**Hand-over after the visit to the gift wholesaler**

They want a shell-style wind chime: thin coloured pieces on cords that knock softly together in a breeze. Their customers hang it at a window or under a porch roof. They expect to sell 5,000 a year.

What they asked for:

- **Sound:** a light, dry clink like shell, in a breeze of about 2 m/s. Sound comes first. They would also like daylight to shine through the pieces.
- **Look:** at least six bright colours, filling a patch at least 180 mm wide and 280 mm high, even when the pieces turn edge-on. The top should look natural and have a rounded outline, to sit beside their rattan goods.
- **Room:** at rest, no more than 750 mm from the top of its hanging point to the lowest edge, 300 mm wide and 80 mm deep, so that it fits a window recess.
- **Mass:** under 150 g, because many people use light stick-on hooks.
- **Hanging:** it goes on the customer's own open hook, of 3 to 6 mm wire. It must hang level without adjustment.
- **Handling:** people tug at these things. The top and its hanger must take a 15 N downward pull, and any single coloured piece 1.5 N, without damage.
- **Surroundings:** damp air and sun all year, but no standing rain.

The maker is a small craft workshop with a press and a wood bender. It can't cut or drill shell, and its bender takes only solid stock with a nearly smooth surface. All tying is done by hand.

**Design reasoning**

**What the brief comes down to**

The chime weighs little more than 1 N, so its own weight breaks nothing. A hand does the damage. I design for 20 N on the top and 2 N on one plate, a third above the brief. The harder demands are the sound, the 150 g limit and the 80 mm depth.

**Design decisions**

1. **The strands hang in one flat row.** A ring of strands would sound from every side, but to show 180 mm of width it must also be about 180 mm deep. The recess allows 80 mm.

2. **Five strands.** They hang 48 mm apart on the outside and 53 mm apart in the middle, which is 202 mm from first cord to last. Four strands at 50 mm would cover only 150 mm when the plates turn edge-on. Six would reach 300 mm with the plates flat, leaving nothing for one that hangs askew.

3. **Plates about 50 mm across, at a 55 mm pitch.** Plates of 70 mm, edge-on and 15° askew to either side, would need about 88 mm of depth. The strands carry 6, 7, 7, 7 and 6 plates. Six cover 5 × 55 + 50 = 325 mm; five would cover 270 mm and miss the 280 mm. That makes 21 discs of 50 mm and 12 rounded squares of 48 mm.

4. **Neighbouring strands start at different heights.** The first hitches are 103, 77, 90, 77 and 103 mm below the crown's centre line. At equal heights, discs on the outer pairs would overlap by 2 mm. Staggered and flat, neighbouring discs clear each other by at least 4 mm. Two squares on an outer pair can just touch.

5. **Plates of aluminium 5052-H32, 0.61 mm thick.** Shell is ruled out by the shop, so I match what makes its sound: stiffness and density. Capiz is near 70 GPa and 2.7 g/cm³, and so is aluminium.
   - A disc's lowest note is 5.25/(2πa²) × √(Et²/12ρ(1−ν²)), about 1.3 kHz for a = 25 mm.
   - Clear polyester would let light through. At the same size it has half the mass and sounds near 0.4 kHz, a dull tap. Sound comes first, so the plates are opaque.
   - A disc weighs 3.2 g and a square 3.6 g, 110 g in all. In 0.8 mm sheet the plates alone would weigh 144 g, and the chime would pass 150 g.

6. **Each plate is hitched to a cord that runs on.** The cord goes down one face, through one 2 mm hole, up the other face and is knotted at the top rim. It then continues to the next plate. The weight below passes through the cord, so no plate acts as a chain link. The hole is 8 mm below the rim, leaving a 7 mm web. A 2 N pull shears two strips of 7 × 0.61 mm, which is 0.2 MPa, against a shear strength of about 140 MPa.

7. **The top is a bent bamboo cane.** A straight bar is easier, but lacks the rounded outline. An arch sawn from a board would have grain running out at up to 36° in its legs, where it splits easily. A bent cane keeps its fibres whole and its skin on.
   - It is 10 mm across, with a 110 mm crown radius on the centre line and two 55 mm straight legs. Overall it measures 224 × 62 mm.
   - The bend strains the skin by about 5/110 = 4.5%, so the cane is steamed first.
   - The bender needs solid stock, so I use solid-stemmed bamboo. The ends are bored 6 mm wide to look like open cane, but only 6 mm deep. Bored as far as the nodes, they would leave the outer cord holes, 10 mm in, crossing 2 mm walls that could split.
   - The grown nodes lie in the straight legs, because a node is likely to crack in the bend. They stand only 0.5 mm proud.

8. **The hanger has two legs.** They meet at a knot 89 mm above the crown's centre line. The strands pull, on average, about 120 mm below that knot. With a single cord at the crown this lever would be under 40 mm, and a small difference between strands would tilt the arch three times as far.

9. **One cord makes the loop, both legs and strands 2 and 4.** Each leg passes through a 1.5 mm hole, with a 3 mm knot above and below the cane. The lower knot carries the arch; the upper one stops it riding up when the chime is lifted. The hole is half the knot's diameter, so that a squeezed knot can't pull through. The other three cords go through 2 mm holes drilled front to back, round the cane's flanks, and are knotted underneath. The holes stop the outer cords sliding down the 36° slopes.

10. **The arch under a 20 N tug.** For the cane, the worst steady pull is 10 N at each end, 52 mm outside the hanger holes. The cane there, less its 1.5 mm hole, has a section modulus of about 73 mm³: 10 × 52.5 / 73 = 7 MPa. Bamboo takes many times that, about 100 MPa in bending. Each hanger leg then carries 10/cos 31° = 12 N, but a tug at one end alone can put all 20 N on one leg.

**Making, at 5,000 a year**

- **Discs (105,000) and squares (60,000):** one compound die each, piercing and blanking in one stroke, so the hole always sits true to the rim. Both shapes share the hole size and rim distance. The blanks are tumbled, because a burr would cut the cord, then finished in tinted lacquer, one colour to a plate. Seven colours need no extra dies.
- **Arch:** choose a cane with its nodes in the right places, cut it, pare off the branch, steam it, bend it, and leave it tied on the former until it is dry and set. Bore the ends and drill the cord holes in a cradle jig. Varnish last, so that the holes are sealed too.
- **Bought:** white nylon cord, 0.6 mm, and instant glue.

**Assembly**

1. Count out the plates by shape and colour.
2. Double the long cord and tie the top loop, 24 mm wide and about 100 mm long.
3. Knot each leg, thread it through the arch and knot it underneath. Even up the legs until the arch hangs level.
4. Tie in the centre cord and the two outer cords.
5. Hitch on the plates from the top down, against a board marked at 55 mm: centre strand first, then the inner pair, then the outer pair.
6. Double-knot the ends, glue them and trim.
7. Check the level and colours, and wrap each strand separately.

**Check against the brief**

| Target | Verdict |
|---|---|
| Shell-like clink | To be tested; 1.3 kHz by calculation |
| Sounds at 2 m/s | To be tested. Air pushes a face-on disc with 0.5 × 1.2 × 2² × 1.1 × 0.00196 = 0.005 N, a sixth of its weight, or about 9° of swing. A low plate needs about 4° to reach a neighbour that lies flat to the window |
| Daylight through the pieces | Missed: aluminium is opaque and has no growth lines. The clink comes first, so they stay opaque; the wholesaler must agree to that before the dies are ordered |
| Six colours | Met: seven |
| Patch 180 × 280 mm | Met: 202 × 325 mm, plates edge-on |
| Natural, rounded top | Met |
| 750 mm long | Met: 660 mm |
| 300 mm wide | Met: 252 mm with the plates flat, about 268 mm with the outer ones askew |
| 80 mm deep | Met: about 66 mm with plates edge-on and askew |
| Under 150 g | Met: 125 g |
| Hook of 3 to 6 mm wire | Met: the limp loop is 24 mm wide |
| Hangs level | Met by the mirrored layout, if the legs are tied evenly; checked on every chime |
| 15 N on top and hanger | To be tested: the cane bends at only 7 MPa under 20 N, but its bored ends, the cord and the knots need a pull test |
| 1.5 N on a plate | Plate met; hitch to be tested |
| Damp and sun | To be tested. Sun weakens plain nylon, so the cord must be a UV-stabilised grade, which isn't specified yet |
| 5,000 a year | Dies suit it; 165,000 hand-tied hitches are not costed, and their hours and cost must be worked out before release |

The weak spots are the bare plate holes, where thin metal bears on cord with no grommet, and the cane ends, where the outer cord holes pass through solid cane but lie only 10 mm in, and could still start a split. The tight knot and the tumbled, lacquered edge ease the first, but both stay open. If cord chafes, the plates need larger holes with grommets; if cane splits, its ends must run on further past the cord holes. Both belong in the pull tests, which must include chimes that have swung outdoors for some weeks, because chafed cord and split cane take time to show.

design.py (build123d, millimetres) builds the pieces and their assembly, and ends with product, the parts list, where each made piece names the folder of its shop programs. Its other words: bodies: what moves as one, the first standing still; joins: how the copies of a body hold; joints: a tree, each at 0 in the pose drawn; flexible: thin and springy; cables: drawn only; order: each copy with the way it comes from, and how far; show: about six seconds of the product at work; stands: false if it is held, hung or bolted down; mounted: what a wall, door or bench holds; in_place: wound, tied or threaded where it sits; carries: the load of its use; yearly: how many are made in a year; spec: the ratings, loads, sizes and flows of such a product.

FILE: design.py
"""Capiz-style wind chime: 33 coloured plates on five cords under a bamboo arch."""
from math import cos, radians, sqrt, tan

from build123d import *


PLATE_MATERIAL = "aluminium 5052-H32"
DISC_D = 50
SQUARE_W, SQUARE_R = 48, 12
PLATE_T = 0.61  # a stock gauge
HOLE_D = 2  # in the plates and across the cane
HOLE_DROP = 8  # from a plate's top rim to its hole

# Arch: a cane in its own skin, with a crown of one radius between two straight legs
CROWN_R, SLOPE, LEG = 110, 36, 55
CANE_D = 10  # one diameter, where a grown cane tapers a little
NODE_D = 11
BORE_D, BORE_L = 6, 6  # only solid-stemmed bamboo bends here: its ends are bored, but short of the cord holes
BORE_POINT = 118  # the drill's point
# Grown nodes, as (distance from the cane's end, diameter): the swell up to the sheath's scar, and beyond it
LEFT_NODE = [(15, CANE_D), (22, NODE_D), (30, 10.5)], [(30, NODE_D), (40, CANE_D)]
RIGHT_NODE = [(12, CANE_D), (14, 10.5)], [(14, NODE_D), (20, CANE_D)]
BUD_AT, BUD_L, BUD_W = 25, 8, 4  # the scar on the left node, where its branch was pared off
END_HOLE = 10  # from the cane's end to the outer cord
HANGER_ANGLE = 31  # of the radial holes, each side of the top
HANGER_HOLE_D = 1.5  # half a stopper knot, so that a squeezed knot can't pull through

# Cords: white nylon; the drop of glue that locks each end knot is left undrawn
CORD_D = 0.6
KNOT_D = 3
LEG_SPREAD = 31  # of the hanger's legs from plumb
LOOP_W, LOOP_H = 24, 99  # for a hook
PITCH = 55  # from hitch to hitch

COLOURS = {"Yellow": "#f0dc1c", "Red": "#cc4238", "Orange": "#e6a012", "Blue": "#143cc4",
           "Lime": "#c2c62a", "Teal": "#0e92a8", "Purple": "#370fa2"}
# Strands, as (drop from the crown to the first hitch, plates from the top)
OUTER = 103, ["Yellow disc", "Red disc", "Orange square", "Blue disc", "Lime square", "Teal disc"]
INNER = 77, ["Blue square", "Teal disc", "Purple disc", "Red square", "Orange square", "Yellow disc", "Lime disc"]
CENTRE = 90, ["Red disc", "Orange square", "Yellow disc", "Lime disc", "Teal disc", "Purple square", "Blue disc"]
STRANDS = [OUTER, INNER, CENTRE, INNER, OUTER]
# How each plate has swung on its hitch, as (turn about the cord, lean off it, skew in its own plane)
POSES = [
    [(105, 15, 15), (20, 5, -5), (140, 15, -5), (140, 10, -5), (110, 0, 15), (90, 0, 0)],
    [(-55, 10, 10), (170, 0, 0), (25, 5, 15), (-55, 5, 0), (160, 0, 5), (155, 0, 5), (125, 5, 5)],
    [(20, 10, 5), (35, 0, -5), (180, 0, 0), (175, 5, 10), (-170, 5, 5), (-105, 10, -15), (55, 0, 0)],
    [(-45, 15, -15), (90, 10, 0), (-170, 5, 5), (-25, 0, 0), (-140, 0, 5), (100, 0, 5), (-175, 5, 0)],
    [(75, 10, 5), (40, 10, 5), (45, 5, -5), (-90, 0, 5), (-40, 0, 0), (145, 10, 5)],
]
CROWN_Z = CENTRE[0] + (len(CENTRE[1]) - 1) * PITCH + DISC_D


def on_crown(angle):
    """A place on the cane's centre line, `angle` right of the top: x along the cane, z outward."""
    return Pos(Z=-CROWN_R) * Rot(Y=angle) * Pos(Z=CROWN_R)


def on_leg(side, from_end):
    """The same on the left (-1) or right (1) leg."""
    return on_crown(side * SLOPE) * Pos(X=side * (LEG - from_end))


LEGS = [(-1, LEFT_NODE), (1, RIGHT_NODE)]  # as (side, node)
BORE_TIP = BORE_D / 2 / tan(radians(BORE_POINT / 2))
CROSS_HOLES = [on_leg(-1, END_HOLE), on_crown(0), on_leg(1, END_HOLE)]
RADIAL_HOLES = [on_crown(-HANGER_ANGLE), on_crown(HANGER_ANGLE)]
KNOT_SEAT = (CANE_D + sqrt(KNOT_D**2 - HANGER_HOLE_D**2)) / 2  # a stopper knot sits in the mouth of its hole


def make_arch():
    with BuildPart() as arch:
        with BuildLine():
            crown = ThreePointArc(*[on_crown(angle).position for angle in (-SLOPE, 0, SLOPE)])
        with BuildSketch(Plane(on_crown(-SLOPE) * Rot(Y=90))):
            Circle(CANE_D / 2)
        sweep(path=crown)
        for side, node in LEGS:
            end, inward = Plane(on_leg(side, 0)), -side
            near, far = ([(inward * s, d / 2) for s, d in swell] for swell in node)
            bore = [(BORE_L + BORE_TIP, 0), (BORE_L, BORE_D / 2), (0, BORE_D / 2)]
            stem = [(LEG, CANE_D / 2), (LEG, 0), *bore, (0, CANE_D / 2)]
            with BuildSketch(end):
                with BuildLine():
                    for swell in (near, far):
                        Spline(swell, tangents=[(inward, 0)] * 2)
                    Line(near[-1], far[0])
                    Polyline(far[-1], *[(inward * s, r) for s, r in stem], near[0])
                make_face()
            revolve(axis=Axis(end.origin, end.x_dir))
        with BuildSketch(Plane(on_leg(-1, BUD_AT) * Rot(X=90)).offset(CANE_D / 2)):
            Ellipse(BUD_L / 2, BUD_W / 2)
        extrude(amount=NODE_D - CANE_D, mode=Mode.SUBTRACT)
        with Locations(*[hole * Rot(X=90) for hole in CROSS_HOLES]):
            Cylinder(HOLE_D / 2, NODE_D, mode=Mode.SUBTRACT)
        with Locations(*RADIAL_HOLES):
            Cylinder(HANGER_HOLE_D / 2, NODE_D, mode=Mode.SUBTRACT)
    return arch.part


def make_disc():
    with BuildPart() as disc:
        with BuildSketch():
            Circle(DISC_D / 2)
        extrude(amount=PLATE_T)
        with Locations((0, DISC_D / 2 - HOLE_DROP)):
            Hole(HOLE_D / 2)
    return disc.part


def make_square():
    with BuildPart() as square:
        with BuildSketch():
            RectangleRounded(SQUARE_W, SQUARE_W, SQUARE_R)
        extrude(amount=PLATE_T)
        with Locations((0, SQUARE_W / 2 - HOLE_DROP)):
            Hole(HOLE_D / 2)
    return square.part


def make_hanger():
    """The cord from the hook to the stopper knots under the cane."""
    overs, unders = ([(hole * Pos(Z=z)).position for hole in RADIAL_HOLES] for z in (KNOT_SEAT, -KNOT_SEAT))
    apex = Vector(0, 0, overs[1].Z + overs[1].X / tan(radians(LEG_SPREAD)))
    with BuildPart() as hanger:
        with BuildLine() as loop:
            rise = Line(apex + (CORD_D, 0, 0), apex + (LOOP_W / 2, 0, LOOP_H - LOOP_W / 2))
            bight = TangentArc(rise @ 1, rise @ 1 - (LOOP_W, 0, 0), tangent=rise % 1)
            Line(bight @ 1, apex - (CORD_D, 0, 0))
        legs = [Edge.make_line(over, end) for over, under in zip(overs, unders) for end in (apex, under)]
        for path in (loop.wire(), *legs):
            with BuildSketch(Plane(path @ 0, z_dir=path % 0)):
                Circle(CORD_D / 2)
            sweep(path=path)
        with Locations(apex, *overs, *unders):
            Sphere(KNOT_D / 2)
    return hanger.part


# The cord's way, as (point, heading)
UP, DOWN, BACK, FORE = (0, 0, 1), (0, 0, -1), (0, 1, 0), (0, -1, 0)
BEHIND = CORD_D + PLATE_T  # the cord on a plate's back, when the one on its face is at 0
KNOT = [((CORD_D, 0, 2 * CORD_D), BACK), ((-CORD_D, 0, 1.5 * CORD_D), FORE),
        ((CORD_D, 0, CORD_D), BACK), ((0, 0, 0), DOWN)]
# A hitch: down the plate's back, through its hole and up its face to the knot at the rim
HITCH = [((0, BEHIND, 0), DOWN), ((0, BEHIND, HOLE_D - HOLE_DROP), DOWN),
         ((0, BEHIND / 2, (HOLE_D - CORD_D) / 2 - HOLE_DROP), FORE),
         ((0, 0, HOLE_D - HOLE_DROP), UP), ((0, 0, 0), UP)]


def lashing(hole):
    """A knot's place under a cross hole, and the way from it round the cane's flanks and through the hole."""
    r = (CANE_D + CORD_D) / 2
    belly = KNOT_D - CORD_D
    axis = belly + r / cos(radians(hole.orientation.Y))
    bed = axis - (HOLE_D - CORD_D) / 2  # the cord bears on the floor of the hole
    way = [((0, 0, belly), FORE), ((0, -r, bed - CORD_D), UP), ((0, CORD_D - r, bed), BACK),
           ((0, r - CORD_D, bed), BACK), ((0, r, bed - CORD_D), DOWN), ((0, 0, belly), FORE)]
    return Pos(hole.position) * Pos(Z=-axis), way + KNOT


def lay(body, place, way):
    """A cord's way, laid at a place on a body."""
    return [[body, (place * Pos(at)).position, (place * Pos(heading)).position - place.position] for at, heading in way]


TOP = Pos(Z=CROWN_Z)
left, middle, right = map(lashing, CROSS_HOLES)
# Strands 2 and 4 are the hanger's own tails, drawn as cords that start in its knots
inner_left, inner_right = ((Pos((hole * Pos(Z=-KNOT_SEAT)).position), KNOT[-1:]) for hole in RADIAL_HOLES)
ANCHORS = [left, inner_left, middle, inner_right, right]

places, bodies, joints, cables = {}, {"arch": ["Arch-1", "Hanger-1"]}, [], []
for n, ((drop, kinds), (anchor, way), poses) in enumerate(zip(STRANDS, ANCHORS, POSES), 1):
    above, knot = "arch", TOP * anchor
    cord = lay(above, knot, way)
    for k, (kind, (turn, lean, skew)) in enumerate(zip(kinds, poses)):
        body, size = f"plate {n}-{k + 1}", DISC_D if "disc" in kind else SQUARE_W
        joints.append({"name": f"cord {n}-{k + 1}", "type": "ball", "on": above, "moves": body,
                       "at": knot.position, "axis": UP, "slack": True})
        knot = TOP * Pos(anchor.position.X, 0, -drop - k * PITCH) * Rot(Z=turn)
        rim = knot * Rot(X=lean) * Rot(Y=skew)
        places.setdefault(kind, []).append(rim * Pos(0, CORD_D / 2 + PLATE_T, -size / 2) * Rot(X=90))
        bodies[body] = [f"{kind}-{len(places[kind])}"]
        cord += lay(body, knot, [((0, 0, KNOT_D), DOWN)]) + lay(body, rim, HITCH) + lay(body, knot, KNOT)
        above = body
    cables.append({"d": CORD_D, "finish": "white plastic", "through": cord})


def gust(seconds, sideways=(0,) * 5, forward=(0,) * 5, twist=(0,) * 5):
    """Degrees for each strand: its swing along and across the arch, and its cord's twist from plate to plate."""
    move = {}
    for n, (_, kinds) in enumerate(STRANDS):
        move |= {f"cord {n + 1}-1.tilt": sideways[n], f"cord {n + 1}-1.lean": forward[n]}
        move |= {f"cord {n + 1}-{k + 1}.turn": twist[n] for k in range(len(kinds))}
    return {"move": move, "seconds": seconds}


if __name__ == "__main__":
    disc, square = make_disc(), make_square()
    assembly = Compound(children=[
        TOP * make_arch(),  # Arch-1
        TOP * make_hanger(),  # Hanger-1
        *[place * disc for place in places["Yellow disc"]],  # Yellow disc
        *[place * disc for place in places["Red disc"]],  # Red disc
        *[place * disc for place in places["Blue disc"]],  # Blue disc
        *[place * disc for place in places["Lime disc"]],  # Lime disc
        *[place * disc for place in places["Teal disc"]],  # Teal disc
        *[place * disc for place in places["Purple disc"]],  # Purple disc
        *[place * square for place in places["Orange square"]],  # Orange square
        *[place * square for place in places["Red square"]],  # Red square
        *[place * square for place in places["Blue square"]],  # Blue square
        *[place * square for place in places["Lime square"]],  # Lime square
        *[place * square for place in places["Purple square"]],  # Purple square
    ])

product = {
    "name": "Capiz-style wind chime",
    "yearly": 5000,
    "pieces": {
        "Arch": {"folder": "arch", "material": "bamboo", "finish": "bamboo"},
        # Limp cord off the spool, knotted by hand and drawn as it hangs
        "Hanger": {"bought": f"nylon cord {CORD_D} mm", "material": "PA6", "finish": "white plastic", "flexible": True},
        **{kind: {"folder": kind.split()[1], "material": PLATE_MATERIAL, "finish": f"{COLOURS[kind.split()[0]]} paint"}
           for kind in places},
    },
    "bodies": bodies,
    "joins": [["Hanger-1", "Arch-1", "tie"]],
    "joints": joints,
    "cables": cables,
    "order": [{"put": ["Arch-1"]}, {"put": ["Hanger-1"], "in_place": "tied"},
              *[{"put": bodies[f"plate {n}-{k + 1}"], "from": FORE, "travel": 70}
                for n in (3, 2, 4, 1, 5) for k in range(len(POSES[n - 1]))]],
    "show": [gust(0.7, sideways=(-8.75, -5.38, -3, -4, -3.15)), gust(0.6),
             gust(0.7, sideways=(4.57, 6.1, 8, 7, 9.63)), gust(0.6),
             gust(0.5, forward=(8, -6, 9, -7, 6)),
             gust(1.3, (-2, -2, -3, -3, -4), (10, -8, 7, -9, 9), twist=(25, -30, 20, -25, 30)),
             gust(1.2, (2, 1, 1, 0, -1), (7, -7, 8, -6, 8), twist=(-10, 10, -10, 10, -10)), gust(0.6)],
    "stands": False,
    "mounted": ["Hanger-1"],
    "carries": [{"on": ["Arch-1"], "newtons": 20}],  # a tug by hand; in use it bears only its own 1 N
    "spec": {"size": [None, None, 660], "grams": 125,
             "loads": [{"on": "Blue disc-2", "newtons": 2, "way": DOWN}]},  # a pull on a hitch
}
